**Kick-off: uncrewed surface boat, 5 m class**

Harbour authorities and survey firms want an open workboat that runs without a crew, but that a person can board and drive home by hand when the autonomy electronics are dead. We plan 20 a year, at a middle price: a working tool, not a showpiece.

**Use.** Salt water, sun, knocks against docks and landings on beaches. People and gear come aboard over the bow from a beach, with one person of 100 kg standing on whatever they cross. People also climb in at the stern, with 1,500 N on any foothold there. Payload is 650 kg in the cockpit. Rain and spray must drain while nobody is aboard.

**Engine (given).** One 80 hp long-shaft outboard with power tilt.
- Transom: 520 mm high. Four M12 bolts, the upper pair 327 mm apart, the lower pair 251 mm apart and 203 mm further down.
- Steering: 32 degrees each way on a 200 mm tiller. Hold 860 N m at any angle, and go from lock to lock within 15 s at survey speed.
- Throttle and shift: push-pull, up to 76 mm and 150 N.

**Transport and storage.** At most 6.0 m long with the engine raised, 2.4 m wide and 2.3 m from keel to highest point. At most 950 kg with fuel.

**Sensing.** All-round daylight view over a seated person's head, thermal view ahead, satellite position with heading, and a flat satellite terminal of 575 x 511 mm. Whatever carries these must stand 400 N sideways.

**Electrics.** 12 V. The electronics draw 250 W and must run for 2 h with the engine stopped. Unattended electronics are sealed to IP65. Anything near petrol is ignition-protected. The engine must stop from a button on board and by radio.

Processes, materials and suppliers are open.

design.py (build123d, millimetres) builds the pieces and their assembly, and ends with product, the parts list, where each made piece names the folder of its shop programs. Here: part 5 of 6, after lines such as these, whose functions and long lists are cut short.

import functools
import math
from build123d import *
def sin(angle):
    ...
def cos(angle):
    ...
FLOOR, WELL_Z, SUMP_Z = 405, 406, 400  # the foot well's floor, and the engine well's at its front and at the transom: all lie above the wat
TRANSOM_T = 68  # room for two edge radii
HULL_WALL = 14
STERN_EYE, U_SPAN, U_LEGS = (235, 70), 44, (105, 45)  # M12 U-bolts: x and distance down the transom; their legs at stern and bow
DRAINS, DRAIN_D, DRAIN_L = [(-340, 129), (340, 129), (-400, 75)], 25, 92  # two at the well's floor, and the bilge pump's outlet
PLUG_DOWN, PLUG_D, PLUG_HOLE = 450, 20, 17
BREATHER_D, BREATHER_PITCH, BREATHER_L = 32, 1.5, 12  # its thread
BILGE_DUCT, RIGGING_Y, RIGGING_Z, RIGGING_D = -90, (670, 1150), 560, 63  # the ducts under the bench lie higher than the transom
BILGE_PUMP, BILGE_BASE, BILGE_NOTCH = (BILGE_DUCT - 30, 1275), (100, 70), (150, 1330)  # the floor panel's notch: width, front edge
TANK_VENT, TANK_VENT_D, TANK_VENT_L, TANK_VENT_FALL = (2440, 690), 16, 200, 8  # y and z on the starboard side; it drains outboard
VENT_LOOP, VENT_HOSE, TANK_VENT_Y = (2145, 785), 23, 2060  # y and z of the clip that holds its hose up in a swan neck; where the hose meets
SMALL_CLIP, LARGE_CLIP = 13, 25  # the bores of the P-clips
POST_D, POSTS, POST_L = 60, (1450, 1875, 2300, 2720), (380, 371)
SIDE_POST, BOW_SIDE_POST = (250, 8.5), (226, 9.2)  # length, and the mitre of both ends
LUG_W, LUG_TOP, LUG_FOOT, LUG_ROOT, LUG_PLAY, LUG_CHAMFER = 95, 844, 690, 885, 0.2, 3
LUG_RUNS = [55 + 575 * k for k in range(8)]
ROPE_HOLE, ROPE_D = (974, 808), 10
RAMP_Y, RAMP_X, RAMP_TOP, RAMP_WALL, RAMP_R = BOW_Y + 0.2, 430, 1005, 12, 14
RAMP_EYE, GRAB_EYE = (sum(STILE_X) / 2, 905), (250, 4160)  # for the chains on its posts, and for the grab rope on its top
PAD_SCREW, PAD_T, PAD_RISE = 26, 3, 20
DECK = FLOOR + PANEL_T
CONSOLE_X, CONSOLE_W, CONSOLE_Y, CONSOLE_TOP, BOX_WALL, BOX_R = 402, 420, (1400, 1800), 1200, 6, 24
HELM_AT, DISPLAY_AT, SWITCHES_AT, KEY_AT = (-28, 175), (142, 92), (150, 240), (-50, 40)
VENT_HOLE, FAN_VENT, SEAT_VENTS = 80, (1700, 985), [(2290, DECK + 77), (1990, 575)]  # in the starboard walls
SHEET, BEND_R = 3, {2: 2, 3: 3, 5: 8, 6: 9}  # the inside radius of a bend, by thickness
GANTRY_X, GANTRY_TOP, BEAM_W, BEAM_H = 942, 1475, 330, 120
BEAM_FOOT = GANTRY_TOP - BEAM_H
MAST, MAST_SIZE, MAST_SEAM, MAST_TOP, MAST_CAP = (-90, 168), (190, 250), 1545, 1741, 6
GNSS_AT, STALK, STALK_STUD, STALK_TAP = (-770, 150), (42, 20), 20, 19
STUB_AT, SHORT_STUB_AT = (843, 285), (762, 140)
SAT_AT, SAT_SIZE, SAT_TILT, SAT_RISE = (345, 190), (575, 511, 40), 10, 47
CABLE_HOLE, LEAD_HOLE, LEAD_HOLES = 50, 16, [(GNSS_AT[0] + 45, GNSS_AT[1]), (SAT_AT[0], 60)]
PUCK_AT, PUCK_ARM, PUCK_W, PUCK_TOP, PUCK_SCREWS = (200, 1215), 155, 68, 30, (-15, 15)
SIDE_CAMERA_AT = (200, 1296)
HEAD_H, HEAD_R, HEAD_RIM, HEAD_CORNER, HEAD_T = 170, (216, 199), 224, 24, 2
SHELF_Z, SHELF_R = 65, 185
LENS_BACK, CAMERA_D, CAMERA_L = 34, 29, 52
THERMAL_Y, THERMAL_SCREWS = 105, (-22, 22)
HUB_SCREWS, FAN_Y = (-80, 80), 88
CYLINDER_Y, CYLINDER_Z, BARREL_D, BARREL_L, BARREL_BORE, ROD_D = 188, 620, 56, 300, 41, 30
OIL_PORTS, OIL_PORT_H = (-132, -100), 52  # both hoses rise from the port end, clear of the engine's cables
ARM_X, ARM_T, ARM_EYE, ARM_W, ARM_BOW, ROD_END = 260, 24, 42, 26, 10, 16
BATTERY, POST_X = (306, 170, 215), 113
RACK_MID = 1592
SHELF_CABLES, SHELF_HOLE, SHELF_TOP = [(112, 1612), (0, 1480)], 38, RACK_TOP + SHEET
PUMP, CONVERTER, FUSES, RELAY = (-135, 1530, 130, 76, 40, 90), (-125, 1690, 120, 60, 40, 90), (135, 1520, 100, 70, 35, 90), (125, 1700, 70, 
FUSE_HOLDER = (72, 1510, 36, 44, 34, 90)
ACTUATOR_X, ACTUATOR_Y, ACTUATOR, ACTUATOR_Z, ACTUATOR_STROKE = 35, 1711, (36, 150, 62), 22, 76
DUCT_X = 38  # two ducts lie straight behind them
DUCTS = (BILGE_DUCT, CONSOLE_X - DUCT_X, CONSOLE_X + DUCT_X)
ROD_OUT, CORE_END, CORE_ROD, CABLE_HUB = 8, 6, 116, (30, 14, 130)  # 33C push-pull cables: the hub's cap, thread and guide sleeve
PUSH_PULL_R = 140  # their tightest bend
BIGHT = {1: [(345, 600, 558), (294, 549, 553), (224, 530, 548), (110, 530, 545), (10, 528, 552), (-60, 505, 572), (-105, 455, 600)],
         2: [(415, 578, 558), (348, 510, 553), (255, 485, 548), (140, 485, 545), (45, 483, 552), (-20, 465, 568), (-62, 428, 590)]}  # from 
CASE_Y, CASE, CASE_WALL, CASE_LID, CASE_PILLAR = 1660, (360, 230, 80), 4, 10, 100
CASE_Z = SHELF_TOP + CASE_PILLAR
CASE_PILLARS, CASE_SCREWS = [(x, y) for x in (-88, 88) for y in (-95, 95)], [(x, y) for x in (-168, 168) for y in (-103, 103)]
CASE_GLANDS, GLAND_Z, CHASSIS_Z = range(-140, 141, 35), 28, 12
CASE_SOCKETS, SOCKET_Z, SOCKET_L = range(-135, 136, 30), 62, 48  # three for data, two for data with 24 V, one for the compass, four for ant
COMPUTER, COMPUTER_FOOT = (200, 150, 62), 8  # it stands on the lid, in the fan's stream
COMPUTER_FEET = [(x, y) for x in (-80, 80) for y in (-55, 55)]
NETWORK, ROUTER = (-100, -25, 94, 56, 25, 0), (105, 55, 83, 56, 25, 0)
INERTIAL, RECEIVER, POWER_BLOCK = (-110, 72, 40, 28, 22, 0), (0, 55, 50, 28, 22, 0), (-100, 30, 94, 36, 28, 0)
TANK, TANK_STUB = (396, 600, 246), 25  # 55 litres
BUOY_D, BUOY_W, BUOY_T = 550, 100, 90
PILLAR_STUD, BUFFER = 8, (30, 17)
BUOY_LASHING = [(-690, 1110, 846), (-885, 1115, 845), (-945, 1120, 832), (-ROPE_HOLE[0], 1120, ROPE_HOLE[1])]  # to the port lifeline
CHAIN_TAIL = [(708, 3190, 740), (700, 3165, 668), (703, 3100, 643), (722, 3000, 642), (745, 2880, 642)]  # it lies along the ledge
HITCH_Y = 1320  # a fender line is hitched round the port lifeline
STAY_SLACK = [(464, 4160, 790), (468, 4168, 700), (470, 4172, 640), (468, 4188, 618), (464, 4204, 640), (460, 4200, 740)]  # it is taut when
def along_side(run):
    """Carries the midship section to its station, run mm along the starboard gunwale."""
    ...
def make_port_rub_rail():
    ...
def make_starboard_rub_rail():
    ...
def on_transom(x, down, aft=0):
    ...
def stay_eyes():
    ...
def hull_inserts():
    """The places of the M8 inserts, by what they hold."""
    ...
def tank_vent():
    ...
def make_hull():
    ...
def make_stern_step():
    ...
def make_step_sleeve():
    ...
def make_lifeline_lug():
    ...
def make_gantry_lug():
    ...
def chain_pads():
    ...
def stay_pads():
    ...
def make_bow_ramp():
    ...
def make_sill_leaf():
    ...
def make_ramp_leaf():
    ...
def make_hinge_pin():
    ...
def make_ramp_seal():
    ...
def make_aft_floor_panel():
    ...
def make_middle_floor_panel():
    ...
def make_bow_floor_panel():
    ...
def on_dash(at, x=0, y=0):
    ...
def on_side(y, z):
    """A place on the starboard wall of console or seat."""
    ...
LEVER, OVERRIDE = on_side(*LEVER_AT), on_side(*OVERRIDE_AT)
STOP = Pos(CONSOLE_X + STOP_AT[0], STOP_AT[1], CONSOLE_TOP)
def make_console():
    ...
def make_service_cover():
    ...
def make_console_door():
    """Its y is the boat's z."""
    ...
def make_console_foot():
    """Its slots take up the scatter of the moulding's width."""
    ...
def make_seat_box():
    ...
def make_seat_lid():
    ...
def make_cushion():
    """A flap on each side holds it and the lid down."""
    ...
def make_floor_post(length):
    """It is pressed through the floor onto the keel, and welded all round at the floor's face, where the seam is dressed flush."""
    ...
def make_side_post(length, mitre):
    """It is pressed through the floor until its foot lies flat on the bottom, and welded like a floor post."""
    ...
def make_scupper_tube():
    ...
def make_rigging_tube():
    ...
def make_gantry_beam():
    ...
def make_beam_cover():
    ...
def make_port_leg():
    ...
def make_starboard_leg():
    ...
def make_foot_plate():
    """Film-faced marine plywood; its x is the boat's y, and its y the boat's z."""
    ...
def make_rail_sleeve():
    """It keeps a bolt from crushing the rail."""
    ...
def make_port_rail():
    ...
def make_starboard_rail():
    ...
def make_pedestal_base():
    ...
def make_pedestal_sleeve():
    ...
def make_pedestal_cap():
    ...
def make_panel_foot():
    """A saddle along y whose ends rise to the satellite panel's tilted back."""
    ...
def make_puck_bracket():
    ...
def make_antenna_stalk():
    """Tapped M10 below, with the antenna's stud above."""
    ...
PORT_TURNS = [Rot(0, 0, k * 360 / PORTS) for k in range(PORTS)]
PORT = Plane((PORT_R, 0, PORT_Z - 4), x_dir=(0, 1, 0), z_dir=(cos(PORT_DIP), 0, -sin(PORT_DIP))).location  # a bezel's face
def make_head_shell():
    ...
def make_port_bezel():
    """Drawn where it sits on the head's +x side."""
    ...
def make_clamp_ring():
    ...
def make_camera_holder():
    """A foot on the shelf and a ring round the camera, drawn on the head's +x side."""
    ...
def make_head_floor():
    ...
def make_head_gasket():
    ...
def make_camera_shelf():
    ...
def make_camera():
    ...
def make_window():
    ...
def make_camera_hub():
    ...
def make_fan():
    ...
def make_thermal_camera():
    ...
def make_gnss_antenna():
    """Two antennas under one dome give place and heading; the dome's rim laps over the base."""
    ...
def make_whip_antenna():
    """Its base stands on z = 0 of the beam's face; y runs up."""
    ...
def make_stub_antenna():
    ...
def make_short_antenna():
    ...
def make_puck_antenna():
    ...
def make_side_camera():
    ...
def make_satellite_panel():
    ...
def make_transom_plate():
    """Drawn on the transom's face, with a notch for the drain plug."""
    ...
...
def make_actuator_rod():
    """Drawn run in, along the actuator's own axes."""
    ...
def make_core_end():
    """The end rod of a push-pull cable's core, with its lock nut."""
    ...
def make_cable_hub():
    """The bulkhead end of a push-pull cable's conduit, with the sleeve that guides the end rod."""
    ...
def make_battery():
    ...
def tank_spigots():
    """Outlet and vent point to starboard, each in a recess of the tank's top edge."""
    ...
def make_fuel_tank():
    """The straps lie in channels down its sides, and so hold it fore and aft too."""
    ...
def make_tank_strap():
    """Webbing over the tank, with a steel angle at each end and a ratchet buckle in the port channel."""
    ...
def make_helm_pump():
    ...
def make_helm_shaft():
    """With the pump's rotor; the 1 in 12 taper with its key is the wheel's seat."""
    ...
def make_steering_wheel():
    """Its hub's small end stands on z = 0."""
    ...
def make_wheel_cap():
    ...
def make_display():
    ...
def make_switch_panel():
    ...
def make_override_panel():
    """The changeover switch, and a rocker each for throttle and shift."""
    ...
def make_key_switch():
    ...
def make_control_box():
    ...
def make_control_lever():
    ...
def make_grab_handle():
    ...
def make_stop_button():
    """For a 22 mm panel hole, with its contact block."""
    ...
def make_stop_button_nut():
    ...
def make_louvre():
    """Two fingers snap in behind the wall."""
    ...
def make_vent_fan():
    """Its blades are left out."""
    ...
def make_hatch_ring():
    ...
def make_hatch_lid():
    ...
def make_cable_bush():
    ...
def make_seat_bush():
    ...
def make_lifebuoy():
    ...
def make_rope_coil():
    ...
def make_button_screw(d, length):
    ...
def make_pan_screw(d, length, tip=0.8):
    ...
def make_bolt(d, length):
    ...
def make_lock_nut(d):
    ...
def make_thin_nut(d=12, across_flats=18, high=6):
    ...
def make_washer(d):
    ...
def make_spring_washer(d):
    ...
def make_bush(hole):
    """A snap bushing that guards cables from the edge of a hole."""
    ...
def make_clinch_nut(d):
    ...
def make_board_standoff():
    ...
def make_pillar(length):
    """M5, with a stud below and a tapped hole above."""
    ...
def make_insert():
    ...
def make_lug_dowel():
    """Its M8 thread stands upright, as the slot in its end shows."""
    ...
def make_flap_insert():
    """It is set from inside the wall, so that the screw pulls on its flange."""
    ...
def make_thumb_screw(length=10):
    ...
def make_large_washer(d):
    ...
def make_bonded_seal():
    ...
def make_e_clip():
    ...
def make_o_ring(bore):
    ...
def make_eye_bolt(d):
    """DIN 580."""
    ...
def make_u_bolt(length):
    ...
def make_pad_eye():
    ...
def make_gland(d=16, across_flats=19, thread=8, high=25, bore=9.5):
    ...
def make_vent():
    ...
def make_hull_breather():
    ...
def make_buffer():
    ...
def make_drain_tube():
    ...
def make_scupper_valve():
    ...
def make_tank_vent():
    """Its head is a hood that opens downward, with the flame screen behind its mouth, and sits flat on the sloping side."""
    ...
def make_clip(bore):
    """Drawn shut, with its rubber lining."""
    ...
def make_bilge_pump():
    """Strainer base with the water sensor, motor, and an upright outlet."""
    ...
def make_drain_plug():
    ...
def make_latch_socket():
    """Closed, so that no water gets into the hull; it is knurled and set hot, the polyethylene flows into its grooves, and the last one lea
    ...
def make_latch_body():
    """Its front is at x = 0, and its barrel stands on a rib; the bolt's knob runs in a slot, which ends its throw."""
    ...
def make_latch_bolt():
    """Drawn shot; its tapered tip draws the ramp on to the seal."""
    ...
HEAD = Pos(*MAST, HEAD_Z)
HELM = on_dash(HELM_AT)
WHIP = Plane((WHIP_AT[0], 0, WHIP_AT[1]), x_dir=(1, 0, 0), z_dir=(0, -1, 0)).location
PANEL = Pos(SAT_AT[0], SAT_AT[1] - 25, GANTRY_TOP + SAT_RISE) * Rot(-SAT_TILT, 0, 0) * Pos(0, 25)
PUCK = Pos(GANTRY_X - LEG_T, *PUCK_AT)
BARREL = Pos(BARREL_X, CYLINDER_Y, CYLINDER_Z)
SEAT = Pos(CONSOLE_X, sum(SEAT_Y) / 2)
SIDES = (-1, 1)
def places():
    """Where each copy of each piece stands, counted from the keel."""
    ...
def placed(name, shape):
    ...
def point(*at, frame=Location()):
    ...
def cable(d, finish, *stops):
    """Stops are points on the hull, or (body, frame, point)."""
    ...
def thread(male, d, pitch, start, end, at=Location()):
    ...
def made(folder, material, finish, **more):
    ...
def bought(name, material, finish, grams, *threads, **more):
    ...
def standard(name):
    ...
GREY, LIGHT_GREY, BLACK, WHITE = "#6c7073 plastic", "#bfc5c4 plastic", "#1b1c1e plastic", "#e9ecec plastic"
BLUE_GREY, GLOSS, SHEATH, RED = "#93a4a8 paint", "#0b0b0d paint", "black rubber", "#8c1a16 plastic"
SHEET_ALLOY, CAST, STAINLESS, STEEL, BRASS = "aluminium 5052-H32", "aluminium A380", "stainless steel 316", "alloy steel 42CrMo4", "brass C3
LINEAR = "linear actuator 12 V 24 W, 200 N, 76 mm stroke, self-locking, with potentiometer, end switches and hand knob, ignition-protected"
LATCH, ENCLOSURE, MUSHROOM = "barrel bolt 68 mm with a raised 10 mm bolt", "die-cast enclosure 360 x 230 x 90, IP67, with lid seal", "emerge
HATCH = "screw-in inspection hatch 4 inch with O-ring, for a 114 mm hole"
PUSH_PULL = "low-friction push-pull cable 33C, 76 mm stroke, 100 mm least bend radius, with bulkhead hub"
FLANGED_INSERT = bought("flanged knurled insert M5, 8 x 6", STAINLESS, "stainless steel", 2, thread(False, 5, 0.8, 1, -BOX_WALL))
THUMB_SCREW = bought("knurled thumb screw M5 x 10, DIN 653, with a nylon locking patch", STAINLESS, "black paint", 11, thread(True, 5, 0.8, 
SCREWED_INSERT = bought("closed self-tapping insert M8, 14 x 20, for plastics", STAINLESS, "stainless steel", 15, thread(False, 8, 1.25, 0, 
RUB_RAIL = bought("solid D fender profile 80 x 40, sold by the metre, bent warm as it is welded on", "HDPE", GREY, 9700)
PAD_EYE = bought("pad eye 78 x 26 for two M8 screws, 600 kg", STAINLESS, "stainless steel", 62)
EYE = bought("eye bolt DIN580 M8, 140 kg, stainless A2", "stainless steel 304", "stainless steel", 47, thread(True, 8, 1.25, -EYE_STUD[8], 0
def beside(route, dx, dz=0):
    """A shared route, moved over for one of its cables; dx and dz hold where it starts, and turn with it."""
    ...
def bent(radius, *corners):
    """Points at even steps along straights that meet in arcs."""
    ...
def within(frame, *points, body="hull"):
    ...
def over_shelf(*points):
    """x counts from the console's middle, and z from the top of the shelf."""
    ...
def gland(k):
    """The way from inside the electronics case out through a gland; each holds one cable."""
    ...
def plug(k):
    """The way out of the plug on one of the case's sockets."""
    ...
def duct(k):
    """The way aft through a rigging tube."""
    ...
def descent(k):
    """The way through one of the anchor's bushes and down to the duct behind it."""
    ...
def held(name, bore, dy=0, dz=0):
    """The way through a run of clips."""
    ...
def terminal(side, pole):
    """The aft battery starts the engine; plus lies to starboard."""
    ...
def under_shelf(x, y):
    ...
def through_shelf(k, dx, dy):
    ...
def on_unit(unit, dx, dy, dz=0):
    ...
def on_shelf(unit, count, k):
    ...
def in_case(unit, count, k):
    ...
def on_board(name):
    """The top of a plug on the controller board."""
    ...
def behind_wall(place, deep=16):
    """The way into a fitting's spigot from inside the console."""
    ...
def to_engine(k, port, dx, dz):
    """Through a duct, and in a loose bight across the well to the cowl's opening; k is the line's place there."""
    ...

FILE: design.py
def engine_cables():
    """Hoses and throttle take the port duct, and all electric leads the starboard one; the bight leaves each 130 mm or more to spare at either lock and at full tilt."""
    def rigged(k, dx, dz):
        return [*beside(descent(2), dx, dz), *to_engine(k, 2, dx, dz)]

    runs = [cable(10, SHEATH, terminal(-1, -1), under_shelf(-50, 1495), *through_shelf(1, -6, -4), *over_shelf((10, 1463, 48)), *rigged(2, -15, -6)),
            cable(10, RED, *on_unit(RELAY, 22, -35, -12), *over_shelf((146, 1610, 55), (125, 1540, 85), (55, 1470, 72)), *rigged(3, -4, -6)),
            cable(8, SHEATH, *behind_wall(on_dash(KEY_AT))[::-1], *over_shelf((-25, 1475, 140), (15, 1462, 95)), *rigged(4, 6, -6)),
            cable(8, SHEATH, *on_board("Engine"), *within(CASE_AT, (85, -5, 66), (128, -55, 52)), *gland(8), *over_shelf((120, 1484, 112), (65, 1462, 78)), *rigged(6, 14, -6))]
    for k, port, dx in ((1, 1, 0), (5, 2, 4)):
        cap, low = (places()["Cable hub"][port - 1] * Pos(0, 0, CABLE_HUB[0])).position, RIGGING_Z - 22
        dive = bent(PUSH_PULL_R, cap, cap - (0, 75, 0), (DUCTS[port] + dx, RIGGING_Y[1] + 5, low), (DUCTS[port] + dx, RIGGING_Y[1] - 100, low))
        runs.append(cable(8, SHEATH, *dive, *to_engine(k, port, dx, -22)[2:]))
    outlet, vent = [SEAT * Pos(0, 0, DECK + BOX_WALL) * spigot for spigot in tank_spigots()]
    leaving = lambda spigot: within(spigot, (0, 0, TANK_STUB), (0, 0, 2 * TANK_STUB + 20))
    runs += [cable(12, SHEATH, *leaving(outlet), (672, 1895, 630), (698, 1840, 578), *held("fuel", SMALL_CLIP), (672, 1205, 545), (590, 1180, 520), (450, 1220, 505), (375, 1228, 520), (348, 1192, 546), *to_engine(0, 1, -17, -8)),
             cable(VENT_HOSE, SHEATH, *leaving(vent), (712, 2058, 682), (776, 2062, 738), (810, 2092, 790), *held("vent", LARGE_CLIP)[::-1],
                   (800, 2215, 806), (752, 2262, 800), (700, 2302, 788), (665, 2365, 762), (690, 2425, 738), *within(tank_vent(), (0, 0, -TANK_VENT_L - 50), (0, 0, -TANK_VENT_L)))]
    ports = [(CONSOLE_X + PUMP[0] + x, PUMP[1] - PUMP[2] / 2 + 20, SHELF_TOP + 84) for x in (-18, 0, 18)]
    for k, (s, x) in enumerate(zip(SIDES, OIL_PORTS)):
        loop = [(-255 + 15 * s, 630 + 10 * s, 510), (-305 + 20 * s, 540, 600)]
        runs.append(cable(12, SHEATH, tuple(Vector(ports[1 + s]) + (0, 0, 3 - 3 * s)), *over_shelf((-88 + 14 * s, 1466 + 8 * s, 90)), *beside(descent(1) + duct(1), 6.5 * s, 10), (325 + 6 * s, 615 - 8 * s, 545), (240, 630 - 8 * s, 495 + 6 * s),
                          *held("hoses", LARGE_CLIP, -6.2 * s), *loop,
                          *within(BARREL, (x - 35, 50, 165 + 10 * s), (x - 3, 4, OIL_PORT_H + 50), (x, 0, OIL_PORT_H), body="barrel")))
    runs += [cable(8, SHEATH, *within(HELM, (12 * k, 0, -26), (12 * k, 0, -50)), (x + 75, y + 40, 968), (x + 12, y + 2, 925), (x, y - 4, z + 50), (x, y, z)) for k, (x, y, z) in zip((-1, 0, 1), ports)]
    bilge = [(BILGE_DUCT, BILGE_PUMP[1] - 110 * (cos(12) - cos(a)), FLOOR + 84 + 104 * (sin(a) - sin(12))) for a in (12, 30, 50, 70, 90)] + beside(duct(0)[1:], 0, 10)
    bilge += [(-125, 585, 540), (-250, 470, 475), (-375, 300, 490), *within(on_transom(*DRAINS[2]), (0, 0, -DRAIN_L - 60), (0, 0, -DRAIN_L))]
    return [*runs, cable(30, "#d9dcd8 plastic", *bilge),
            cable(5, SHEATH, *on_board("Rudder"), *within(CASE_AT, (80, -10, 70), (-15, -65, 52)), *gland(3), *over_shelf((0, 1470, 100)), *beside(descent(2) + duct(2) + BIGHT[2][:-3], -17, 5),
                  *within(BARREL, (100, 75, 110), (108, 52, 45), (BARREL_L / 2 - 40, BARREL_D / 2 + 1, BARREL_D / 2 - 10), body="barrel"))]


def along_bench(dx, dz, dy, out):
    """Out of the port bundle and through the clips on the bench's face."""
    return [*beside(descent(1)[:-3], dx, dz), (345 + dx, 1195, 545), (325, 1150 + out, 508 + dy), *held("leads", SMALL_CLIP, dy, out)]


def console_cables():
    computer = lambda k: within(CASE_AT, *[(40 * k, -COMPUTER[1] / 2 - y, CASE[2] + CASE_LID + COMPUTER_FOOT + 18) for y in (12, 45)])
    converter = lambda dy: [*on_unit(CONVERTER, 30, dy, -30), *on_unit(CONVERTER, 48, dy - 6, -20)]
    pump = lambda dy: [(BILGE_PUMP[0] + 45, 1160 + dy, 506), (BILGE_PUMP[0], 1215 + dy, 520), (BILGE_PUMP[0] - 18, 1255 + dy, 542), (BILGE_PUMP[0] - 22, 1273 + dy, 532), (BILGE_PUMP[0] - 22, BILGE_PUMP[1] + dy, FLOOR + 108)]
    runs = [cable(10, RED, terminal(-1, 1), under_shelf(108, 1565), *through_shelf(0, -6, -1), *over_shelf((104, 1638, 24)), *on_unit(RELAY, -22, -35, -12)),
            cable(10, RED, terminal(1, 1), under_shelf(116, 1635), *through_shelf(0, 6, 3), *over_shelf((122, 1634, 27)), *on_unit(RELAY, 0, -35, -12)),
            cable(8, SHEATH, terminal(1, -1), under_shelf(-60, 1665), under_shelf(70, 1625), *through_shelf(0, 7, -7), *over_shelf((122, 1592, 18)), *on_unit(FUSES, -10, 50, -8)),
            cable(10, SHEATH, terminal(-1, -1), under_shelf(-POST_X, RACK_MID), terminal(1, -1)),
            cable(8, RED, *on_unit(RELAY, 28, -28), *on_unit(RELAY, 36, -85, 28), *on_unit(FUSES, 25, 42)),
            cable(9, SHEATH, *on_shelf(FUSES, 8, 5), *over_shelf((125, 1550, 62), (80, 1585, 80), (10, 1608, 82), (-55, 1622, 62)), *converter(-28)[::-1]),
            cable(7, SHEATH, *converter(28), *over_shelf((-72, 1690, 55), (-70, 1590, 84), (-92, 1500, 96), (-128, 1490, 120)), *gland(0)[::-1], *within(CASE_AT, (-142, -60, 58), (-138, 10, 66)), *in_case(POWER_BLOCK, 6, 0)[::-1]),
            cable(6, SHEATH, *in_case(POWER_BLOCK, 6, 1), *within(CASE_AT, (-120, 5, 62), (-110, -60, 54)), *gland(1), *over_shelf((-100, 1488, 160), (-62, 1505, 212)), *computer(-1)[::-1]),
            cable(9, SHEATH, *on_board("Supply"), *gland(4), *over_shelf((30, 1478, 108), (115, 1480, 75)), *on_shelf(FUSES, 8, 1)[::-1]),
            cable(8, SHEATH, *on_board("Pump"), *gland(5), *over_shelf((0, 1485, 108), (-70, 1525, 75)), *on_unit(PUMP, 36, 20, 6))]
    # both batteries, straight from their plus posts to the fuse holder
    runs += [cable(6, RED, terminal(s, 1), under_shelf(70, 1545 + 50 * s), *through_shelf(1, 7, 5 * s), *over_shelf((20, 1490 + 10 * s, 52), (55, 1510 + 8 * s, 58)), *on_shelf(FUSE_HOLDER, 2, k)[::-1]) for k, s in enumerate(SIDES)]
    runs += [cable(6, SHEATH, *on_unit(FUSE_HOLDER, -12, 8), *over_shelf((30, 1490, 72), (-15, 1455, 66)), *along_bench(7, -10, -3, 1.5), *pump(4)),
             cable(5, SHEATH, *on_board("Bilge"), *within(CASE_AT, (80, 0, 74), (-50, -65, 54)), *gland(2), *over_shelf((-52, 1470, 95)), *along_bench(0, -12, 3, 1.5), *pump(-4)),
             cable(6, SHEATH, *on_unit(FUSE_HOLDER, 12, -8), *over_shelf((120, 1490, 75), (170, 1495, 170), (165, 1540, 330)), *behind_wall(OVERRIDE))]
    for k, name, s in ((6, "Throttle", -1), (7, "Shift", 1)):
        climb = over_shelf((150 + 5 * s, 1478, 200), (145 + 5 * s, 1535, 340))
        runs += [cable(6, SHEATH, *on_board(name), *gland(k), *over_shelf((CASE_GLANDS[k] + 22, 1485, 145)), *climb, *behind_wall(OVERRIDE)),
                 cable(6, SHEATH, *behind_wall(OVERRIDE)[::-1], *over_shelf((160, 1545 + 8 * s, 335), (180, 1505 + 8 * s, 180), (150, 1535 + 8 * s, 88), (s * ACTUATOR_X + 25, 1600 + 8 * s, 72), (s * ACTUATOR_X, 1686, 48)))]
    runs += [cable(6, "#2c58a0 plastic", *computer(k), *over_shelf((20 * k - 40, 1505, 222), (25 * k - 80, 1470, 190)), *plug(1 + k)[::-1]) for k in (0, 1)]
    panel = behind_wall(on_dash(SWITCHES_AT))
    runs += [cable(7, SHEATH, *plug(0), *over_shelf((-138, 1470, 188), (-125, 1492, 240), (-80, 1535, 290), (20, 1560, 340)), *panel),
             cable(4, SHEATH, *panel[::-1], *over_shelf((60, 1570, 330), (-150, 1530, 250), (-190, 1540, 150), (-186, 1570, 92), (-130, 1640, 75), (-85, 1700, 60)), *converter(30)[::-1])]
    runs += [cable(4, SHEATH, *panel[::-1], *behind_wall(*fitting)) for fitting in ((on_dash(DISPLAY_AT),), (LEVER,), (OVERRIDE,), (STOP, 47), (on_side(*FAN_VENT), 24))]
    runs += [cable(4, SHEATH, *behind_wall(*fitting)[::-1], *over_shelf((x, 1540, 280)), *behind_wall(on_dash(KEY_AT))) for fitting, x in (((OVERRIDE,), 60), ((STOP, 47), -80))]
    inner = lambda k: within(CASE_AT, *[(CASE_SOCKETS[k], -CASE[1] / 2 + y, SOCKET_Z) for y in (9, 22)])
    switch, router, power = (lambda k: in_case(NETWORK, 6, k)), (lambda k: in_case(ROUTER, 5, k)), (lambda k: in_case(POWER_BLOCK, 6, k))
    leads = [(inner(0), on_board("Dash")), (inner(1), switch(1)), (inner(2), on_board("Computer")), (inner(3), switch(2)), (inner(4), switch(3)), (inner(5), on_board("Compass")),
             (inner(6), in_case(RECEIVER, 2, 1)), *[(inner(7 + k), router(2 + k)) for k in range(3)], (switch(5), router(0)), (in_case(INERTIAL, 1, 0), on_board("Inertial")), (in_case(RECEIVER, 2, 0), on_board("Radio"))]
    feeds = [(power(2), switch(0)), (inner(3), power(3)), (inner(4), power(4)), (power(5), router(1))]
    for k, (a, b) in enumerate(leads + feeds):
        start, end = (Vector(point(*stop[2], frame=stop[1])) for stop in (a[-1], b[-1]))
        middle = (start + end) / 2
        runs.append(cable(*((3, "#2c58a0 plastic") if k < len(leads) else (4, RED)), *a, (middle.X, middle.Y, CASE_Z + 66 + k % 4 * 3), *b[::-1]))
    return [*runs, cable(8, "#b0222c plastic", *within(on_dash(KEY_AT), (22, 0, 26)), (480, 1345, 865), (660, 1320, 828), (825, 1300, 822))]


def gantry_cables():
    """Their bundle shares the starboard duct, climbs the well's wall, and is clipped to the side deck."""
    clip = [tuple((frame * Pos(at)).position) for _, frame, at in held("bundle", LARGE_CLIP)]
    climb = [(452, 615, 590), (478, 590, 680), (530, 600, 800), (625, 645, 872), (730, 645, 864), *clip, (855, 490, 875), (890, 390, 1040), (900, 375, 1240), (895, 260, 1345), (840, 200, 1410)]
    lead = lambda k, dx, dz: [*plug(k), *over_shelf((0.8 * CASE_SOCKETS[k] + 0.2 * DUCT_X, 1464, 138), (0.2 * CASE_SOCKETS[k] + 0.8 * DUCT_X + dx, 1448, 98 + dz)), *beside(descent(2) + duct(2), dx, dz + 10), *beside([duct(2)[-1], *climb], dx, dz)[1:]]
    inside, (mast_x, mast_y) = BEAM_FOOT + 55, MAST
    along = lambda y, *xs: [(x, y, inside) for x in xs]
    to_hub = lambda dx: [(mast_x + dx, mast_y, GANTRY_TOP + 10), *within(HEAD * Pos(dx), (0, 0, -40), (0, 0, 20), (0, -8, 42), (0, -40, 52), (0, -80, 48), (0, -103, 68), (0, -90, 112), (0, -35, 128), (0, 0, SHELF_Z + 35))]
    hank = [(872 + 7 * turn, 300 + 55 * cos(a), 1215 + 115 * sin(a)) for turn in range(3) for a in range(0, 360, 45)]  # the panel's spare lead hangs tied at the leg
    runs = [cable(8, SHEATH, *lead(3, -4, -4), *along(mast_y, 740, 600, 140, 0), *to_hub(5)),
            cable(8, SHEATH, *lead(4, 4, -4)[:-3], *hank, (893, 350, 1260), *lead(4, 4, -4)[-2:], *along(75, 700, 540, SAT_AT[0] + 60), *[(*LEAD_HOLES[1], GANTRY_TOP + z) for z in (-15, 10)], *within(PANEL, (0, LEAD_HOLES[1][1] - SAT_AT[1], 0))),
            cable(5, SHEATH, *lead(5, -8, 2), *along(GNSS_AT[1], 740, 600, -540, -670), *[(*LEAD_HOLES[0], GANTRY_TOP + z) for z in (-15, 10, 45)]),
            cable(5, SHEATH, *lead(7, -3, 4)[:-1], (*STUB_AT, inside), (*STUB_AT, GANTRY_TOP - 16)),
            cable(5, SHEATH, *lead(8, 3, 4), (*SHORT_STUB_AT, inside + 15), (*SHORT_STUB_AT, GANTRY_TOP - 16)),
            cable(5, SHEATH, *lead(9, 8, 2)[:-3], (830, 280, 1120), *within(PUCK, (-PUCK_ARM, 0, -20), (-PUCK_ARM, 0, PUCK_TOP - 16))),
            cable(4, SHEATH, (-900, SIDE_CAMERA_AT[0], SIDE_CAMERA_AT[1] + 10), (-895, SIDE_CAMERA_AT[0], BEAM_FOOT), *along(SIDE_CAMERA_AT[0], -840, -700, -300, -170), *to_hub(-6)),
            cable(5, "#8d9294 plastic", *plug(6), *over_shelf((0, 1460, 115)), *along_bench(-7, -10, 0, -3), (-120, 1138, 505), (-190, 1134, 570), (-215, 1122, 628), (-245, 1055, 645), (-380, 760, 675), (-480, 300, 960),
                  *within(WHIP, (0, -90, 6), (0, -33, 6)))]
    shelf = SHELF_Z + SHEET
    runs += [cable(3, SHEATH, *within(HEAD * turn * PORT, (0, 0, -LENS_BACK - CAMERA_L), (0, 0, -LENS_BACK - CAMERA_L - 20)), *within(HEAD * turn, (75, 0, shelf + 55), (30, 0, shelf + 32))) for turn in PORT_TURNS]
    return [*runs, cable(4, SHEATH, *within(HEAD, (0, THERMAL_Y, HEAD_H), (0, THERMAL_Y - 8, HEAD_H - 25), (10, 55, shelf + 62), (10, 20, shelf + 32))),
            cable(2, SHEATH, *within(HEAD, (30, FAN_Y - 15, shelf + 8), (48, FAN_Y - 28, shelf + 10), (50, 40, shelf + 12)))]


def ropes():
    eyes = [(along_side(run) * Pos(ROPE_HOLE[0], y, ROPE_HOLE[1])).position for run in LUG_RUNS for y in (-LUG_W / 2, LUG_W / 2)]
    lifelines = [cable(ROPE_D, "#3c3e40 plastic", *[(s * at.X, at.Y, at.Z) for at in eyes]) for s in SIDES]
    # ropes are knotted at their ends; the long chains hold the ramp shut, hooked short at the hull's eye, and their tails are let out to lower it
    holding, stays = ([("ramp", pad, (0, 0, PAD_RISE + 6)) for pad in pads] for pads in (chain_pads(), stay_pads()))
    anchors = [("hull", eye, (0, 0, 18)) for eye in hull_inserts()["eye"][::-1]]
    chains = [cable(12, "stainless steel", pad, anchor) for pad, anchor in zip(holding, anchors)]
    chains += [cable(12, "stainless steel", anchor, *[(s * x, y, z) for x, y, z in CHAIN_TAIL]) for s, anchor in zip(SIDES, anchors)]
    chains += [cable(12, "stainless steel", ("hull", eye, (0, 0, PAD_RISE + 6)), *[(s * x, y, z) for x, y, z in STAY_SLACK], pad) for s, eye, pad in zip(SIDES, stay_eyes(), stays)]
    port, starboard = places()["Ramp eye"]
    grab = cable(ROPE_D, "#3c3e40 plastic", ("ramp", port, (0, 0, 18)), ("ramp", Location(), (0, GRAB_EYE[1], RAMP_TOP + 8)), ("ramp", starboard, (0, 0, 18)))
    buoy, middle = places()["Lifebuoy"][0], (BUOY_D - BUOY_W) / 2
    buoy_line = cable(8, "#d9dcd8 plastic", *within(buoy, *[(r * cos(a), r * sin(a), BUOY_T / 2 + 6) for a in range(45, 406, 45) for r in [middle + (15 if a % 90 else -35)]]))
    lashing = cable(8, "#d9dcd8 plastic", *within(buoy * Rot(0, 0, 215), *[(middle + (BUOY_W / 2 + 4) * cos(a), 0, (BUOY_T / 2 + 4) * sin(a)) for a in range(-90, 241, 55)]), *BUOY_LASHING)
    hitch = [(-ROPE_HOLE[0] - 14 * cos(90 * k), HITCH_Y + 14 * k, ROPE_HOLE[1] + 14 * sin(90 * k)) for k in range(21)]
    return [*lifelines, *chains, grab, buoy_line, lashing, cable(14, "#1b1c1e plastic", *hitch, (-1005, HITCH_Y + 320, 770), (-1020, HITCH_Y + 340, 690))]


if __name__ == "__main__":
    assembly = Compound(children=[
        *placed("Hull", make_hull()),  # Hull
        *placed("Floor post", make_floor_post(POST_L[0])),  # Floor post
        *placed("Bow floor post", make_floor_post(POST_L[1])),  # Bow floor post
        *placed("Side post", make_side_post(*SIDE_POST)),  # Side post
        *placed("Bow side post", make_side_post(*BOW_SIDE_POST)),  # Bow side post
        *placed("Port rub rail", make_port_rub_rail()),  # Port rub rail
        *placed("Starboard rub rail", make_starboard_rub_rail()),  # Starboard rub rail
        *placed("Hull insert", make_insert()),  # Hull insert
        *placed("Mooring eye", make_u_bolt(U_LEGS[0])),  # Mooring eye
        *placed("Bow eye", make_u_bolt(U_LEGS[1])),  # Bow eye
        *placed("Bow eye plate", make_bow_eye_plate()),  # Bow eye plate
        *placed("Eye washer", make_washer(12)),  # Eye washer
        *placed("Eye nut", make_lock_nut(12)),  # Eye nut
        *placed("Bow hatch ring", make_hatch_ring()),  # Bow hatch ring
        *placed("Bow hatch lid", make_hatch_lid()),  # Bow hatch lid
        *placed("Bow hatch screw", make_pan_screw(4.8, 16)),  # Bow hatch screw
        *placed("Well hatch ring", make_hatch_ring()),  # Well hatch ring
        *placed("Well hatch lid", make_hatch_lid()),  # Well hatch lid

        *placed("Well hatch screw", make_pan_screw(4.8, 16)),  # Well hatch screw
        *placed("Small clip", make_clip(SMALL_CLIP)),  # Small clip
        *placed("Large clip", make_clip(LARGE_CLIP)),  # Large clip
        *placed("Clip screw", make_pan_screw(4.8, 16)),  # Clip screw
        *placed("Bilge pump", make_bilge_pump()),  # Bilge pump
        *placed("Bilge pump screw", make_pan_screw(4.8, 16)),  # Bilge pump screw
        *placed("Tank vent", make_tank_vent()),  # Tank vent
        *placed("Scupper tube", make_scupper_tube()),  # Scupper tube
        *placed("Scupper valve", make_scupper_valve()),  # Scupper valve
        *placed("Drain tube", make_drain_tube()),  # Drain tube
        *placed("Drain plug", make_drain_plug()),  # Drain plug
        *placed("Hull breather", make_hull_breather()),  # Hull breather
        *placed("Rigging tube", make_rigging_tube()),  # Rigging tube
        *placed("Latch socket", make_latch_socket()),  # Latch socket
        *placed("Gantry lug", make_gantry_lug()),  # Gantry lug
        *placed("Lifeline lug", make_lifeline_lug()),  # Lifeline lug
        *placed("Lug dowel", make_lug_dowel()),  # Lug dowel
        *placed("Stern step", make_stern_step()),  # Stern step
        *placed("Step sleeve", make_step_sleeve()),  # Step sleeve
        *placed("Step washer", make_large_washer(8)),  # Step washer
        *placed("Step bolt", make_bolt(8, 150)),  # Step bolt
        *placed("Hull eye", make_eye_bolt(8)),  # Hull eye
        *placed("Stay eye", make_pad_eye()),  # Stay eye
        *placed("Stay eye screw", make_button_screw(8, 16)),  # Stay eye screw
        *placed("Ramp buffer", make_buffer()),  # Ramp buffer
        *placed("Transom plate", make_transom_plate()),  # Transom plate
        *placed("Transom sleeve", make_transom_sleeve(TRANSOM_T)),  # Transom sleeve
        *placed("Heel sleeve", make_transom_sleeve(HULL_WALL)),  # Heel sleeve
        *placed("Backing plate", make_backing_plate()),  # Backing plate
        *placed("Backing pad", make_backing_pad()),  # Backing pad
        *placed("Engine bolt washer", make_washer(12)),  # Engine bolt washer
        *placed("Engine bolt", make_bolt(12, 120)),  # Engine bolt
        *placed("Heel bolt", make_bolt(12, 70)),  # Heel bolt
        *placed("Engine bolt nut", make_lock_nut(12)),  # Engine bolt nut
        *placed("Sill leaf", make_sill_leaf()),  # Sill leaf
        *placed("Sill screw", make_button_screw(8, 16)),  # Sill screw
        *placed("Ramp seal", make_ramp_seal()),  # Ramp seal
        *placed("Hinge pin", make_hinge_pin()),  # Hinge pin
        *placed("Hinge clip", make_e_clip()),  # Hinge clip
        *placed("Bow ramp", make_bow_ramp()),  # Bow ramp
        *placed("Ramp leaf", make_ramp_leaf()),  # Ramp leaf
        *placed("Ramp leaf screw", make_button_screw(8, 16)),  # Ramp leaf screw
        *placed("Ramp insert", make_insert()),  # Ramp insert
        *placed("Ramp eye", make_eye_bolt(8)),  # Ramp eye
        *placed("Ramp pad eye", make_pad_eye()),  # Ramp pad eye
        *placed("Ramp pad screw", make_button_screw(8, 16)),  # Ramp pad screw
        *placed("Latch", make_latch_body()),  # Latch
        *placed("Latch bolt", make_latch_bolt()),  # Latch bolt
        *placed("Latch screw", make_pan_screw(4.8, 13)),  # Latch screw
        *placed("Aft floor panel", make_aft_floor_panel()),  # Aft floor panel
        *placed("Middle floor panel", make_middle_floor_panel()),  # Middle floor panel
        *placed("Bow floor panel", make_bow_floor_panel()),  # Bow floor panel
        *placed("Floor screw", make_pan_screw(6.3, 32)),  # Floor screw
        *placed("Seat box", make_seat_box()),  # Seat box
        *placed("Seat screw", make_button_screw(8, 35)),  # Seat screw
        *placed("Seat bush", make_seat_bush()),  # Seat bush
        *placed("Fuel tank", make_fuel_tank()),  # Fuel tank
        *placed("Tank strap", make_tank_strap()),  # Tank strap
        *placed("Seat louvre", make_louvre()),  # Seat louvre
        *placed("Flap insert", make_flap_insert()),  # Flap insert
        *placed("Flap screw", make_thumb_screw()),  # Flap screw
        *placed("Seat lid", make_seat_lid()),  # Seat lid
        *placed("Cushion", make_cushion()),  # Cushion
        *placed("Lifebuoy", make_lifebuoy()),  # Lifebuoy
        *placed("Rope coil", make_rope_coil()),  # Rope coil
        *placed("Battery rack", make_battery_rack()),  # Battery rack
        *placed("Rack foot screw", make_pan_screw(6.3, 32)),  # Rack foot screw
        *placed("Rack nut", make_clinch_nut(5)),  # Rack nut
        *placed("Battery", make_battery()),  # Battery
        *placed("Battery strap", make_battery_strap()),  # Battery strap
        *placed("Strap screw", make_pan_screw(4.8, 16)),  # Strap screw
        *placed("Rack shelf", make_rack_shelf()),  # Rack shelf
        *placed("Shelf screw", make_button_screw(5, 12)),  # Shelf screw
        *placed("Shelf nut", make_clinch_nut(4)),  # Shelf nut
        *placed("Case pillar nut", make_clinch_nut(5)),  # Case pillar nut
        *placed("Steering pump", make_steering_pump()),  # Steering pump
        *placed("Converter", make_converter()),  # Converter
        *placed("Fuse block", make_fuse_block()),  # Fuse block
        *placed("Charge relay", make_charge_relay()),  # Charge relay
        *placed("Fuse holder", make_fuse_holder()),  # Fuse holder
        *placed("Actuator", make_actuator()),  # Actuator
        *placed("Actuator rod", make_actuator_rod()),  # Actuator rod
        *placed("Cable anchor", make_cable_anchor()),  # Cable anchor
        *placed("Cable hub", make_cable_hub()),  # Cable hub
        *placed("Cable hub nut", make_thin_nut()),  # Cable hub nut
        *placed("Core end", make_core_end()),  # Core end
        *placed("Shelf bush", make_bush(SHELF_HOLE)),  # Shelf bush
        *placed("Shelf unit screw", make_button_screw(4, 10)),  # Shelf unit screw
        *placed("Case pillar", make_pillar(CASE_PILLAR)),  # Case pillar
        *placed("Electronics case", make_electronics_case()),  # Electronics case
        *placed("Case gland", make_gland()),  # Case gland
        *placed("Data socket", make_panel_socket(16)),  # Data socket
        *placed("Hybrid socket", make_panel_socket(16)),  # Hybrid socket
        *placed("Antenna socket", make_panel_socket(12)),  # Antenna socket
        *placed("Chassis plate", make_chassis_plate()),  # Chassis plate
        *placed("Chassis screw", make_button_screw(5, 25)),  # Chassis screw
        *placed("Chassis nut", make_clinch_nut(4)),  # Chassis nut
        *placed("Case unit screw", make_button_screw(4, 10)),  # Case unit screw
        *placed("Vision computer", make_vision_computer()),  # Vision computer
        *placed("Computer seal", make_bonded_seal()),  # Computer seal
        *placed("Computer screw", make_button_screw(5, 12)),  # Computer screw
        *placed("Network switch", make_network_switch()),  # Network switch
        *placed("Router", make_router()),  # Router
        *placed("Inertial unit", make_inertial_unit()),  # Inertial unit
        *placed("Stop receiver", make_stop_receiver()),  # Stop receiver
        *placed("Power block", make_power_block()),  # Power block
        *placed("Board standoff", make_board_standoff()),  # Board standoff
        *placed("Controller board", make_controller_board()),  # Controller board
        *placed("Board screw", make_pan_screw(3, 6, 0.15)),  # Board screw
        *placed("Case lid", make_case_lid()),  # Case lid
        *placed("Lid screw", make_button_screw(5, 20)),  # Lid screw
        *placed("Console", make_console()),  # Console
        *placed("Console bolt washer", make_large_washer(8)),  # Console bolt washer
        *placed("Console bolt", make_button_screw(8, 25)),  # Console bolt
        *placed("Console bolt nut", make_lock_nut(8)),  # Console bolt nut
        *placed("Console foot", make_console_foot()),  # Console foot
        *placed("Console foot washer", make_washer(8)),  # Console foot washer
        *placed("Console foot screw", make_button_screw(8, 35)),  # Console foot screw
        *placed("Console door", make_console_door()),  # Console door
        *placed("Door insert", make_flap_insert()),  # Door insert
        *placed("Door screw", make_thumb_screw()),  # Door screw
        *placed("Service cover", make_service_cover()),  # Service cover
        *placed("Service insert", make_flap_insert()),  # Service insert
        *placed("Service screw", make_thumb_screw(12)),  # Service screw
        *placed("Cable bush", make_cable_bush()),  # Cable bush
        *placed("Helm pump", make_helm_pump()),  # Helm pump
        *placed("Helm shaft", make_helm_shaft()),  # Helm shaft
        *placed("Steering wheel", make_steering_wheel()),  # Steering wheel
        *placed("Wheel washer", make_washer(12)),  # Wheel washer
        *placed("Wheel nut", make_lock_nut(12)),  # Wheel nut
        *placed("Wheel cap", make_wheel_cap()),  # Wheel cap
        *placed("Display", make_display()),  # Display
        *placed("Switch panel", make_switch_panel()),  # Switch panel
        *placed("Key switch", make_key_switch()),  # Key switch
        *placed("Override panel", make_override_panel()),  # Override panel
        *placed("Control box", make_control_box()),  # Control box
        *placed("Control lever", make_control_lever()),  # Control lever
        *placed("Grab handle", make_grab_handle()),  # Grab handle
        *placed("Console screw", make_button_screw(5, 20)),  # Console screw
        *placed("Console washer", make_large_washer(5)),  # Console washer
        *placed("Console nut", make_lock_nut(5)),  # Console nut
        *placed("Hatch ring", make_hatch_ring()),  # Hatch ring
        *placed("Hatch lid", make_hatch_lid()),  # Hatch lid
        *placed("Console louvre", make_louvre()),  # Console louvre
        *placed("Vent fan", make_vent_fan()),  # Vent fan
        *placed("Stop button", make_stop_button()),  # Stop button
        *placed("Stop button nut", make_stop_button_nut()),  # Stop button nut
        *placed("Port clamp bracket", make_port_clamp_bracket()),  # Port clamp bracket
        *placed("Starboard clamp bracket", make_starboard_clamp_bracket()),  # Starboard clamp bracket
        *placed("Tilt bush", make_tilt_bush()),  # Tilt bush
        *placed("Tilt tube", make_tilt_tube()),  # Tilt tube
        *placed("Swivel bracket", make_swivel_bracket()),  # Swivel bracket
        *placed("Swivel bush", make_swivel_bush()),  # Swivel bush
        *placed("Trim ram", make_trim_ram()),  # Trim ram
        *placed("Trim ram rod", make_trim_ram_rod()),  # Trim ram rod
        *placed("Trim ram pin", make_trim_ram_pin()),  # Trim ram pin
        *placed("Steering shaft", make_steering_shaft()),  # Steering shaft
        *placed("Driveshaft housing", make_driveshaft_housing()),  # Driveshaft housing
        *placed("Lower cowl", make_lower_cowl()),  # Lower cowl
        *placed("Top cowl", make_top_cowl()),  # Top cowl
        *placed("Air duct cover", make_air_duct_cover()),  # Air duct cover
        *placed("Powerhead", make_powerhead()),  # Powerhead
        *placed("Gearcase", make_gearcase()),  # Gearcase
        *placed("Crankshaft", make_crankshaft()),  # Crankshaft
        *placed("Driveshaft", make_driveshaft()),  # Driveshaft
        *placed("Impeller", make_impeller()),  # Impeller
        *placed("Driveshaft bearing", make_driveshaft_bearing()),  # Driveshaft bearing
        *placed("Propeller shaft", make_propeller_shaft()),  # Propeller shaft
        *placed("Astern gear", make_astern_gear()),  # Astern gear
        *placed("Propeller shaft bearing", make_propeller_shaft_bearing()),  # Propeller shaft bearing
        *placed("Shaft seal", make_shaft_seal()),  # Shaft seal
        *placed("Propeller", make_propeller()),  # Propeller
        *placed("Propeller washer", make_washer(16)),  # Propeller washer
        *placed("Propeller nut", make_lock_nut(16)),  # Propeller nut
        *placed("Support rod", make_support_rod()),  # Support rod
        *placed("Arm spacer", make_arm_spacer()),  # Arm spacer
        *placed("Steering arm", make_steering_arm()),  # Steering arm
        *placed("Arm washer", make_washer(ROD_END)),  # Arm washer
        *placed("Arm nut", make_lock_nut(ROD_END)),  # Arm nut
        *placed("Steering cylinder", make_steering_cylinder()),  # Steering cylinder
        *placed("Steering cylinder rod", make_steering_cylinder_rod()),  # Steering cylinder rod
        *placed("Tiller link", make_tiller_link()),  # Tiller link
        *placed("Link dowel", make_dowel()),  # Link dowel
        *placed("Link washer", make_washer(8)),  # Link washer
        *placed("Link screw", make_button_screw(8, 40)),  # Link screw
        *placed("Link nut", make_lock_nut(8)),  # Link nut
        *placed("Slide block", make_slide_block()),  # Slide block
        *placed("Thrust washer", make_thrust_washer()),  # Thrust washer
        *placed("Tiller pin", make_tiller_pin()),  # Tiller pin
        *placed("Tiller nut", make_lock_nut(10)),  # Tiller nut
        *placed("Port rail", make_port_rail()),  # Port rail
        *placed("Starboard rail", make_starboard_rail()),  # Starboard rail
        *placed("Rail sleeve", make_rail_sleeve()),  # Rail sleeve
        *placed("Lug washer", make_washer(8)),  # Lug washer
        *placed("Lug bolt", make_bolt(8, 65)),  # Lug bolt
        *placed("Foot plate", make_foot_plate()),  # Foot plate
        *placed("Foot washer", make_washer(8)),  # Foot washer
        *placed("Rail bolt", make_bolt(8, 75)),  # Rail bolt
        *placed("Leg bolt", make_bolt(8, 40)),  # Leg bolt
        *placed("Plywood washer", make_large_washer(8)),  # Plywood washer
        *placed("Foot nut", make_lock_nut(8)),  # Foot nut
        *placed("Gantry beam", make_gantry_beam()),  # Gantry beam
        *placed("Port leg", make_port_leg()),  # Port leg
        *placed("Starboard leg", make_starboard_leg()),  # Starboard leg
        *placed("Pedestal base", make_pedestal_base()),  # Pedestal base
        *placed("Pedestal sleeve", make_pedestal_sleeve()),  # Pedestal sleeve
        *placed("Pedestal cap", make_pedestal_cap()),  # Pedestal cap
        *placed("Mast bush", make_bush(CABLE_HOLE)),  # Mast bush
        *placed("Lead bush", make_bush(LEAD_HOLE)),  # Lead bush
        *placed("Beam nut", make_clinch_nut(5)),  # Beam nut
        *placed("Beam cover", make_beam_cover()),  # Beam cover
        *placed("Cover screw", make_button_screw(5, 10)),  # Cover screw
        *placed("Whip antenna", make_whip_antenna()),  # Whip antenna
        *placed("Whip screw", make_button_screw(5, 12)),  # Whip screw
        *placed("Antenna stalk", make_antenna_stalk()),  # Antenna stalk
        *placed("Stalk washer", make_washer(10)),  # Stalk washer
        *placed("Stalk bolt", make_bolt(10, 20)),  # Stalk bolt
        *placed("GNSS antenna", make_gnss_antenna()),  # GNSS antenna
        *placed("Stub antenna", make_stub_antenna()),  # Stub antenna
        *placed("Short antenna", make_short_antenna()),  # Short antenna
        *placed("Puck antenna", make_puck_antenna()),  # Puck antenna
        *placed("Antenna nut", make_thin_nut()),  # Antenna nut
        *placed("Puck bracket", make_puck_bracket()),  # Puck bracket
        *placed("Bracket screw", make_button_screw(5, 20)),  # Bracket screw
        *placed("Bracket nut", make_lock_nut(5)),  # Bracket nut
        *placed("Side camera", make_side_camera()),  # Side camera
        *placed("Side camera washer", make_spring_washer(5)),  # Side camera washer
        *placed("Side camera screw", make_button_screw(5, 16)),  # Side camera screw
        *placed("Satellite panel", make_satellite_panel()),  # Satellite panel
        *placed("Panel foot", make_panel_foot()),  # Panel foot
        *placed("Panel screw", make_button_screw(5, 12)),  # Panel screw
        *placed("Panel foot nut", make_clinch_nut(5)),  # Panel foot nut
        *placed("Panel foot screw", make_button_screw(5, 10)),  # Panel foot screw
        *placed("Head floor", make_head_floor()),  # Head floor
        *placed("Head floor nut", make_clinch_nut(5)),  # Head floor nut
        *placed("Head floor washer", make_spring_washer(6)),  # Head floor washer
        *placed("Head floor screw", make_button_screw(6, 12)),  # Head floor screw
        *placed("Head gland", make_gland(32, 36, 11, 36, 22)),  # Head gland
        *placed("Head gland nut", make_thin_nut(32, 38, 6)),  # Head gland nut
        *placed("Head vent", make_vent()),  # Head vent
        *placed("Vent nut", make_thin_nut()),  # Vent nut
        *placed("Short pillar", make_pillar(SHELF_Z)),  # Short pillar
        *placed("Camera shelf", make_camera_shelf()),  # Camera shelf
        *placed("Tall pillar", make_pillar(HEAD_H - HEAD_T - SHELF_Z - SHEET)),  # Tall pillar
        *placed("Camera shelf nut", make_clinch_nut(4)),  # Camera shelf nut
        *placed("Camera holder", make_camera_holder()),  # Camera holder
        *placed("Camera", make_camera()),  # Camera
        *placed("Holder screw", make_button_screw(4, 10)),  # Holder screw
        *placed("Camera hub", make_camera_hub()),  # Camera hub
        *placed("Fan", make_fan()),  # Fan
        *placed("Fan screw", make_button_screw(4, 25)),  # Fan screw
        *placed("Head gasket", make_head_gasket()),  # Head gasket
        *placed("Head shell", make_head_shell()),  # Head shell
        *placed("Shell seal", make_bonded_seal()),  # Shell seal
        *placed("Shell screw", make_button_screw(5, 12)),  # Shell screw
        *placed("Thermal camera seal", make_o_ring(58)),  # Thermal camera seal
        *placed("Port bezel", make_port_bezel()),  # Port bezel
        *placed("Window seal", make_o_ring(42)),  # Window seal
        *placed("Window", make_window()),  # Window
        *placed("Clamp ring", make_clamp_ring()),  # Clamp ring
        *placed("Clamp screw", make_pan_screw(2.2, 9.5)),  # Clamp screw
        *placed("Thermal camera", make_thermal_camera()),  # Thermal camera
        *placed("Thermal camera washer", make_spring_washer(5)),  # Thermal camera washer
        *placed("Thermal camera screw", make_button_screw(5, 12)),  # Thermal camera screw
    ])

    product = {
        "name": "Uncrewed surface boat",
        "yearly": 20,
        "pieces": {
            "Hull": made("hull", "HDPE", GREY),
            "Floor post": made("floor_post", "HDPE", GREY),
            "Bow floor post": made("bow_floor_post", "HDPE", GREY),
            "Side post": made("side_post", "HDPE", GREY),
            "Bow side post": made("bow_side_post", "HDPE", GREY),
            "Port rub rail": RUB_RAIL,
            "Starboard rub rail": RUB_RAIL,
            "Hull insert": SCREWED_INSERT,
            "Mooring eye": bought("U-bolt M12 with collar plate, legs 105, 3500 kg", STAINLESS, "stainless steel", 390, *[thread(True, 12, 1.75, -U_LEGS[0], 36 - U_LEGS[0], Pos(0, s * U_SPAN / 2)) for s in SIDES]),
            "Bow eye": bought("U-bolt M12 with collar plate, legs 45, 3500 kg", STAINLESS, "stainless steel", 270, *[thread(True, 12, 1.75, -U_LEGS[1], 36 - U_LEGS[1], Pos(0, s * U_SPAN / 2)) for s in SIDES]),
            "Bow eye plate": made("bow_eye_plate", STAINLESS, "stainless steel"),
            "Eye washer": standard("ISO7089 M12"),
            "Eye nut": standard("ISO7040 M12"),
            "Bow hatch ring": bought(HATCH, "ABS", GREY, 70, thread(False, 100, 4, 3, -10)),
            "Bow hatch lid": bought(HATCH, "ABS", GREY, 60, thread(True, 100, 4, -10, 3)),
            "Bow hatch screw": standard("TAPPING 4.8x16"),
            "Well hatch ring": bought(HATCH, "ABS", GREY, 70, thread(False, 100, 4, 3, -10)),
            "Well hatch lid": bought(HATCH, "ABS", GREY, 60, thread(True, 100, 4, -10, 3)),
            "Well hatch screw": standard("TAPPING 4.8x16"),
            "Small clip": bought("rubber-lined P-clip 13 mm, DIN 3016", STAINLESS, "black rubber", 7),
            "Large clip": bought("rubber-lined P-clip 25 mm, DIN 3016", STAINLESS, "black rubber", 12),
            "Clip screw": standard("TAPPING 4.8x16"),
            "Bilge pump": bought("automatic bilge pump 12 V 60 W, 65 l/min, with water sensor and check valve, ignition-protected", "ABS", WHITE, 650),
            "Bilge pump screw": standard("TAPPING 4.8x16"),
            "Tank vent": bought("weld-in tank vent 16 mm with hood and flame screen", "HDPE", BLACK, 45),
            "Scupper tube": made("scupper_tube", "HDPE", BLACK),
            "Scupper valve": bought("weld-on non-return flap valve for 40 mm pipe", "HDPE", BLACK, 15),
            "Drain tube": bought("flanged weld-in drain tube 25 mm with non-return flap", "HDPE", BLACK, 25),
            "Drain plug": bought("hull drain plug 20 mm with self-tapping socket and seal", "PA6", BLACK, 14, thread(True, PLUG_D, -2, -20, 0)),
            "Hull breather": bought("membrane breather vent M32 x 1.5 with O-ring, IP68, 16 l/min at 12 mbar", "PA6", BLACK, 20, thread(True, BREATHER_D, BREATHER_PITCH, -BREATHER_L, 0)),
            "Rigging tube": made("rigging_tube", "HDPE", BLACK),
            "Latch socket": made("latch_socket", STAINLESS, "stainless steel"),
            "Gantry lug": made("gantry_lug", "HDPE", GREY),
            "Lifeline lug": made("lifeline_lug", "HDPE", GREY),
            "Lug dowel": bought("cross dowel barrel nut M8, 12 x 40, slotted, stainless", STAINLESS, "stainless steel", 30, thread(False, 8, 1.25, 6, -6)),
            "Stern step": made("stern_step", "HDPE", GREY),
            "Step sleeve": made("step_sleeve", STAINLESS, "stainless steel"),
            "Step washer": bought("large washer M8, DIN 9021, blackened", STAINLESS, "blackened steel", 6),
            "Step bolt": {**standard("ISO4017 M8x150"), "finish": "blackened steel"},
            "Hull eye": EYE,
            "Stay eye": PAD_EYE,
            "Stay eye screw": standard("ISO7380 M8x16"),
            "Ramp buffer": bought("rubber buffer 30 x 17 with M8 stud", "rubber NR", "black rubber", 30, thread(True, 8, 1.25, -13, 0)),
            "Transom plate": made("transom_plate", SHEET_ALLOY, "#45484a paint"),
            "Transom sleeve": made("transom_sleeve", STAINLESS, "stainless steel"),
            "Heel sleeve": made("heel_sleeve", STAINLESS, "stainless steel"),
            "Backing plate": made("backing_plate", SHEET_ALLOY, "#45484a paint"),
            "Backing pad": made("backing_pad", SHEET_ALLOY, "#45484a paint"),
            "Engine bolt washer": standard("ISO7089 M12"),
            "Engine bolt": standard("ISO4017 M12x120"),
            "Heel bolt": standard("ISO4017 M12x70"),
            "Engine bolt nut": standard("ISO7040 M12"),
            "Sill leaf": made("sill_leaf", STAINLESS, "stainless steel"),
            "Sill screw": standard("ISO7380 M8x16"),
            "Ramp seal": made("ramp_seal", "foam", "black rubber"),
            "Hinge pin": made("hinge_pin", STAINLESS, "stainless steel"),
            "Hinge clip": standard("DIN6799 8"),
            "Bow ramp": made("bow_ramp", "HDPE", GREY),
            "Ramp leaf": made("ramp_leaf", STAINLESS, "stainless steel"),
            "Ramp leaf screw": standard("ISO7380 M8x16"),
            "Ramp insert": SCREWED_INSERT,
            "Ramp eye": EYE,
            "Ramp pad eye": PAD_EYE,
            "Ramp pad screw": standard("ISO7380 M8x16"),
            "Latch": bought(LATCH, STAINLESS, "stainless steel", 120),
            "Latch bolt": bought(LATCH, STAINLESS, "stainless steel", 55),
            "Latch screw": standard("TAPPING 4.8x13"),
            "Aft floor panel": made("aft_floor_panel", "HDPE", LIGHT_GREY),
            "Middle floor panel": made("middle_floor_panel", "HDPE", LIGHT_GREY),
            "Bow floor panel": made("bow_floor_panel", "HDPE", LIGHT_GREY),
            "Floor screw": standard("TAPPING 6.3x32"),
            "Seat box": made("seat_box", "HDPE", BLACK),
            "Seat screw": standard("ISO7380 M8x35"),
            "Seat bush": bought("snap bushing for a 30 mm hole", "PA6", BLACK, 4),
            "Fuel tank": bought("marine petrol tank 55 l with vent and anti-siphon valve, full", "HDPE", "#a3261c plastic", 45000),
            "Tank strap": bought("tank hold-down strap 38 mm with ratchet buckle and end angles, 400 kg", "PP", BLACK, 220),
            "Seat louvre": bought("snap-in louvre for an 80 mm hole", "PA6", BLACK, 18),
            "Flap insert": FLANGED_INSERT,
            "Flap screw": THUMB_SCREW,
            "Seat lid": made("seat_lid", "plywood", "#1b1c1e paint"),
            "Cushion": bought("vinyl-covered seat cushion 420 x 620", "foam", "#d2d6d4 plastic", 1200),
            "Lifebuoy": bought("lifebuoy 550 mm", "HDPE", "#e2622c plastic", 1500, prop=True),
            "Rope coil": bought("mooring rope 24 mm x 20 m, coiled", "PP", "#a39a90 plastic", 5200, prop=True),
            "Battery rack": made("battery_rack", SHEET_ALLOY, "aluminium"),
            "Rack foot screw": standard("TAPPING 6.3x32"),
            "Rack nut": standard("CLINCH M5"),
            "Battery": bought("sealed lead-acid AGM battery 12 V 100 Ah", "PP", BLACK, 30000),
            "Battery strap": bought("battery hold-down strap 38 mm with cam buckle and end angles, 400 kg", "PP", BLACK, 160),
            "Strap screw": standard("TAPPING 4.8x16"),
            "Rack shelf": made("rack_shelf", SHEET_ALLOY, "aluminium"),
            "Shelf screw": standard("ISO7380 M5x12"),
            "Shelf nut": standard("CLINCH M4"),
            "Case pillar nut": standard("CLINCH M5"),
            "Steering pump": bought("reversing hydraulic pump 12 V 90 W, 0.6 l/min, with check valves, ignition-protected", CAST, "black paint", 2600),
            "Converter": bought("potted DC-DC converter 12 V to 24 V 240 W, with remote switch input and low-voltage cut-out, IP65, ignition-protected", CAST, "aluminium", 600),
            "Fuse block": bought("sealed blade fuse block 12 V 100 A, 8 ways, with negative bus, IP65, ignition-protected", "PA6", BLACK, 250),
            "Charge relay": bought("dual-circuit battery switch 12 V 300 A with charge relay and main fuses, IP65, ignition-protected", "PA6", "#a3261c plastic", 650),
            "Fuse holder": bought("sealed blade fuse holder 12 V, two separate 7.5 A ways, IP65, ignition-protected", "PA6", BLACK, 60),
            "Actuator": bought(LINEAR, CAST, "aluminium", 800),
            "Actuator rod": bought(LINEAR, STAINLESS, "stainless steel", 130, thread(False, 5, 0.8, 0, -12, ROD_END_AT)),
            "Cable anchor": made("cable_anchor", SHEET_ALLOY, "#1e1f21 paint"),
            "Cable hub": bought(PUSH_PULL, BRASS, "nickel", 70, thread(True, 12, 1.5, -CABLE_HUB[1], 0)),
            "Cable hub nut": standard("ISO4035 M12x1.5"),
            "Core end": bought(PUSH_PULL, STAINLESS, "stainless steel", 22, thread(True, 5, 0.8, -9, 0)),
            "Shelf bush": bought("snap bushing for a 38 mm hole", "PA6", BLACK, 3),
            "Shelf unit screw": standard("ISO7380 M4x10"),
            "Case pillar": bought("hexagon standoff M5 x 100, male and female", BRASS, "nickel", 42, thread(True, 5, 0.8, -PILLAR_STUD, 0), thread(False, 5, 0.8, 100, 86)),
            "Electronics case": bought(ENCLOSURE, CAST, "#8d9294 paint", 2200, *[thread(False, 5, 0.8, CASE[2], CASE[2] - 16, Pos(*at)) for at in CASE_SCREWS], *[thread(False, 16, 1.5, 0, -CASE_WALL, at) for at in case_glands() + case_sockets()[:6]], *[thread(False, 12, 1, 0, -CASE_WALL, at) for at in case_sockets()[6:]]),
            "Case gland": {"bought": "GLAND M16"},
            "Data socket": bought("sealed M12 panel socket, M16 in the wall, with keyed plug", BRASS, "nickel", 35, thread(True, 16, 1.5, -9, 0)),
            "Hybrid socket": bought("sealed M12 hybrid panel socket for Ethernet and 24 V 6 A, M16 in the wall, with keyed plug", BRASS, "nickel", 40, thread(True, 16, 1.5, -9, 0)),
            "Antenna socket": bought("sealed TNC bulkhead socket with plug", BRASS, "nickel", 30, thread(True, 12, 1, -9, 0)),
            "Chassis plate": made("chassis_plate", SHEET_ALLOY, "aluminium"),
            "Chassis screw": standard("ISO7380 M5x25"),
            "Chassis nut": standard("CLINCH M4"),
            "Case unit screw": standard("ISO7380 M4x10"),
            "Vision computer": bought("finned fanless vision computer 24 V 60 W, IP67, ignition-protected", CAST, "black paint", 2400, *[thread(False, 5, 0.8, 0, 12, Pos(*at)) for at in COMPUTER_FEET]),
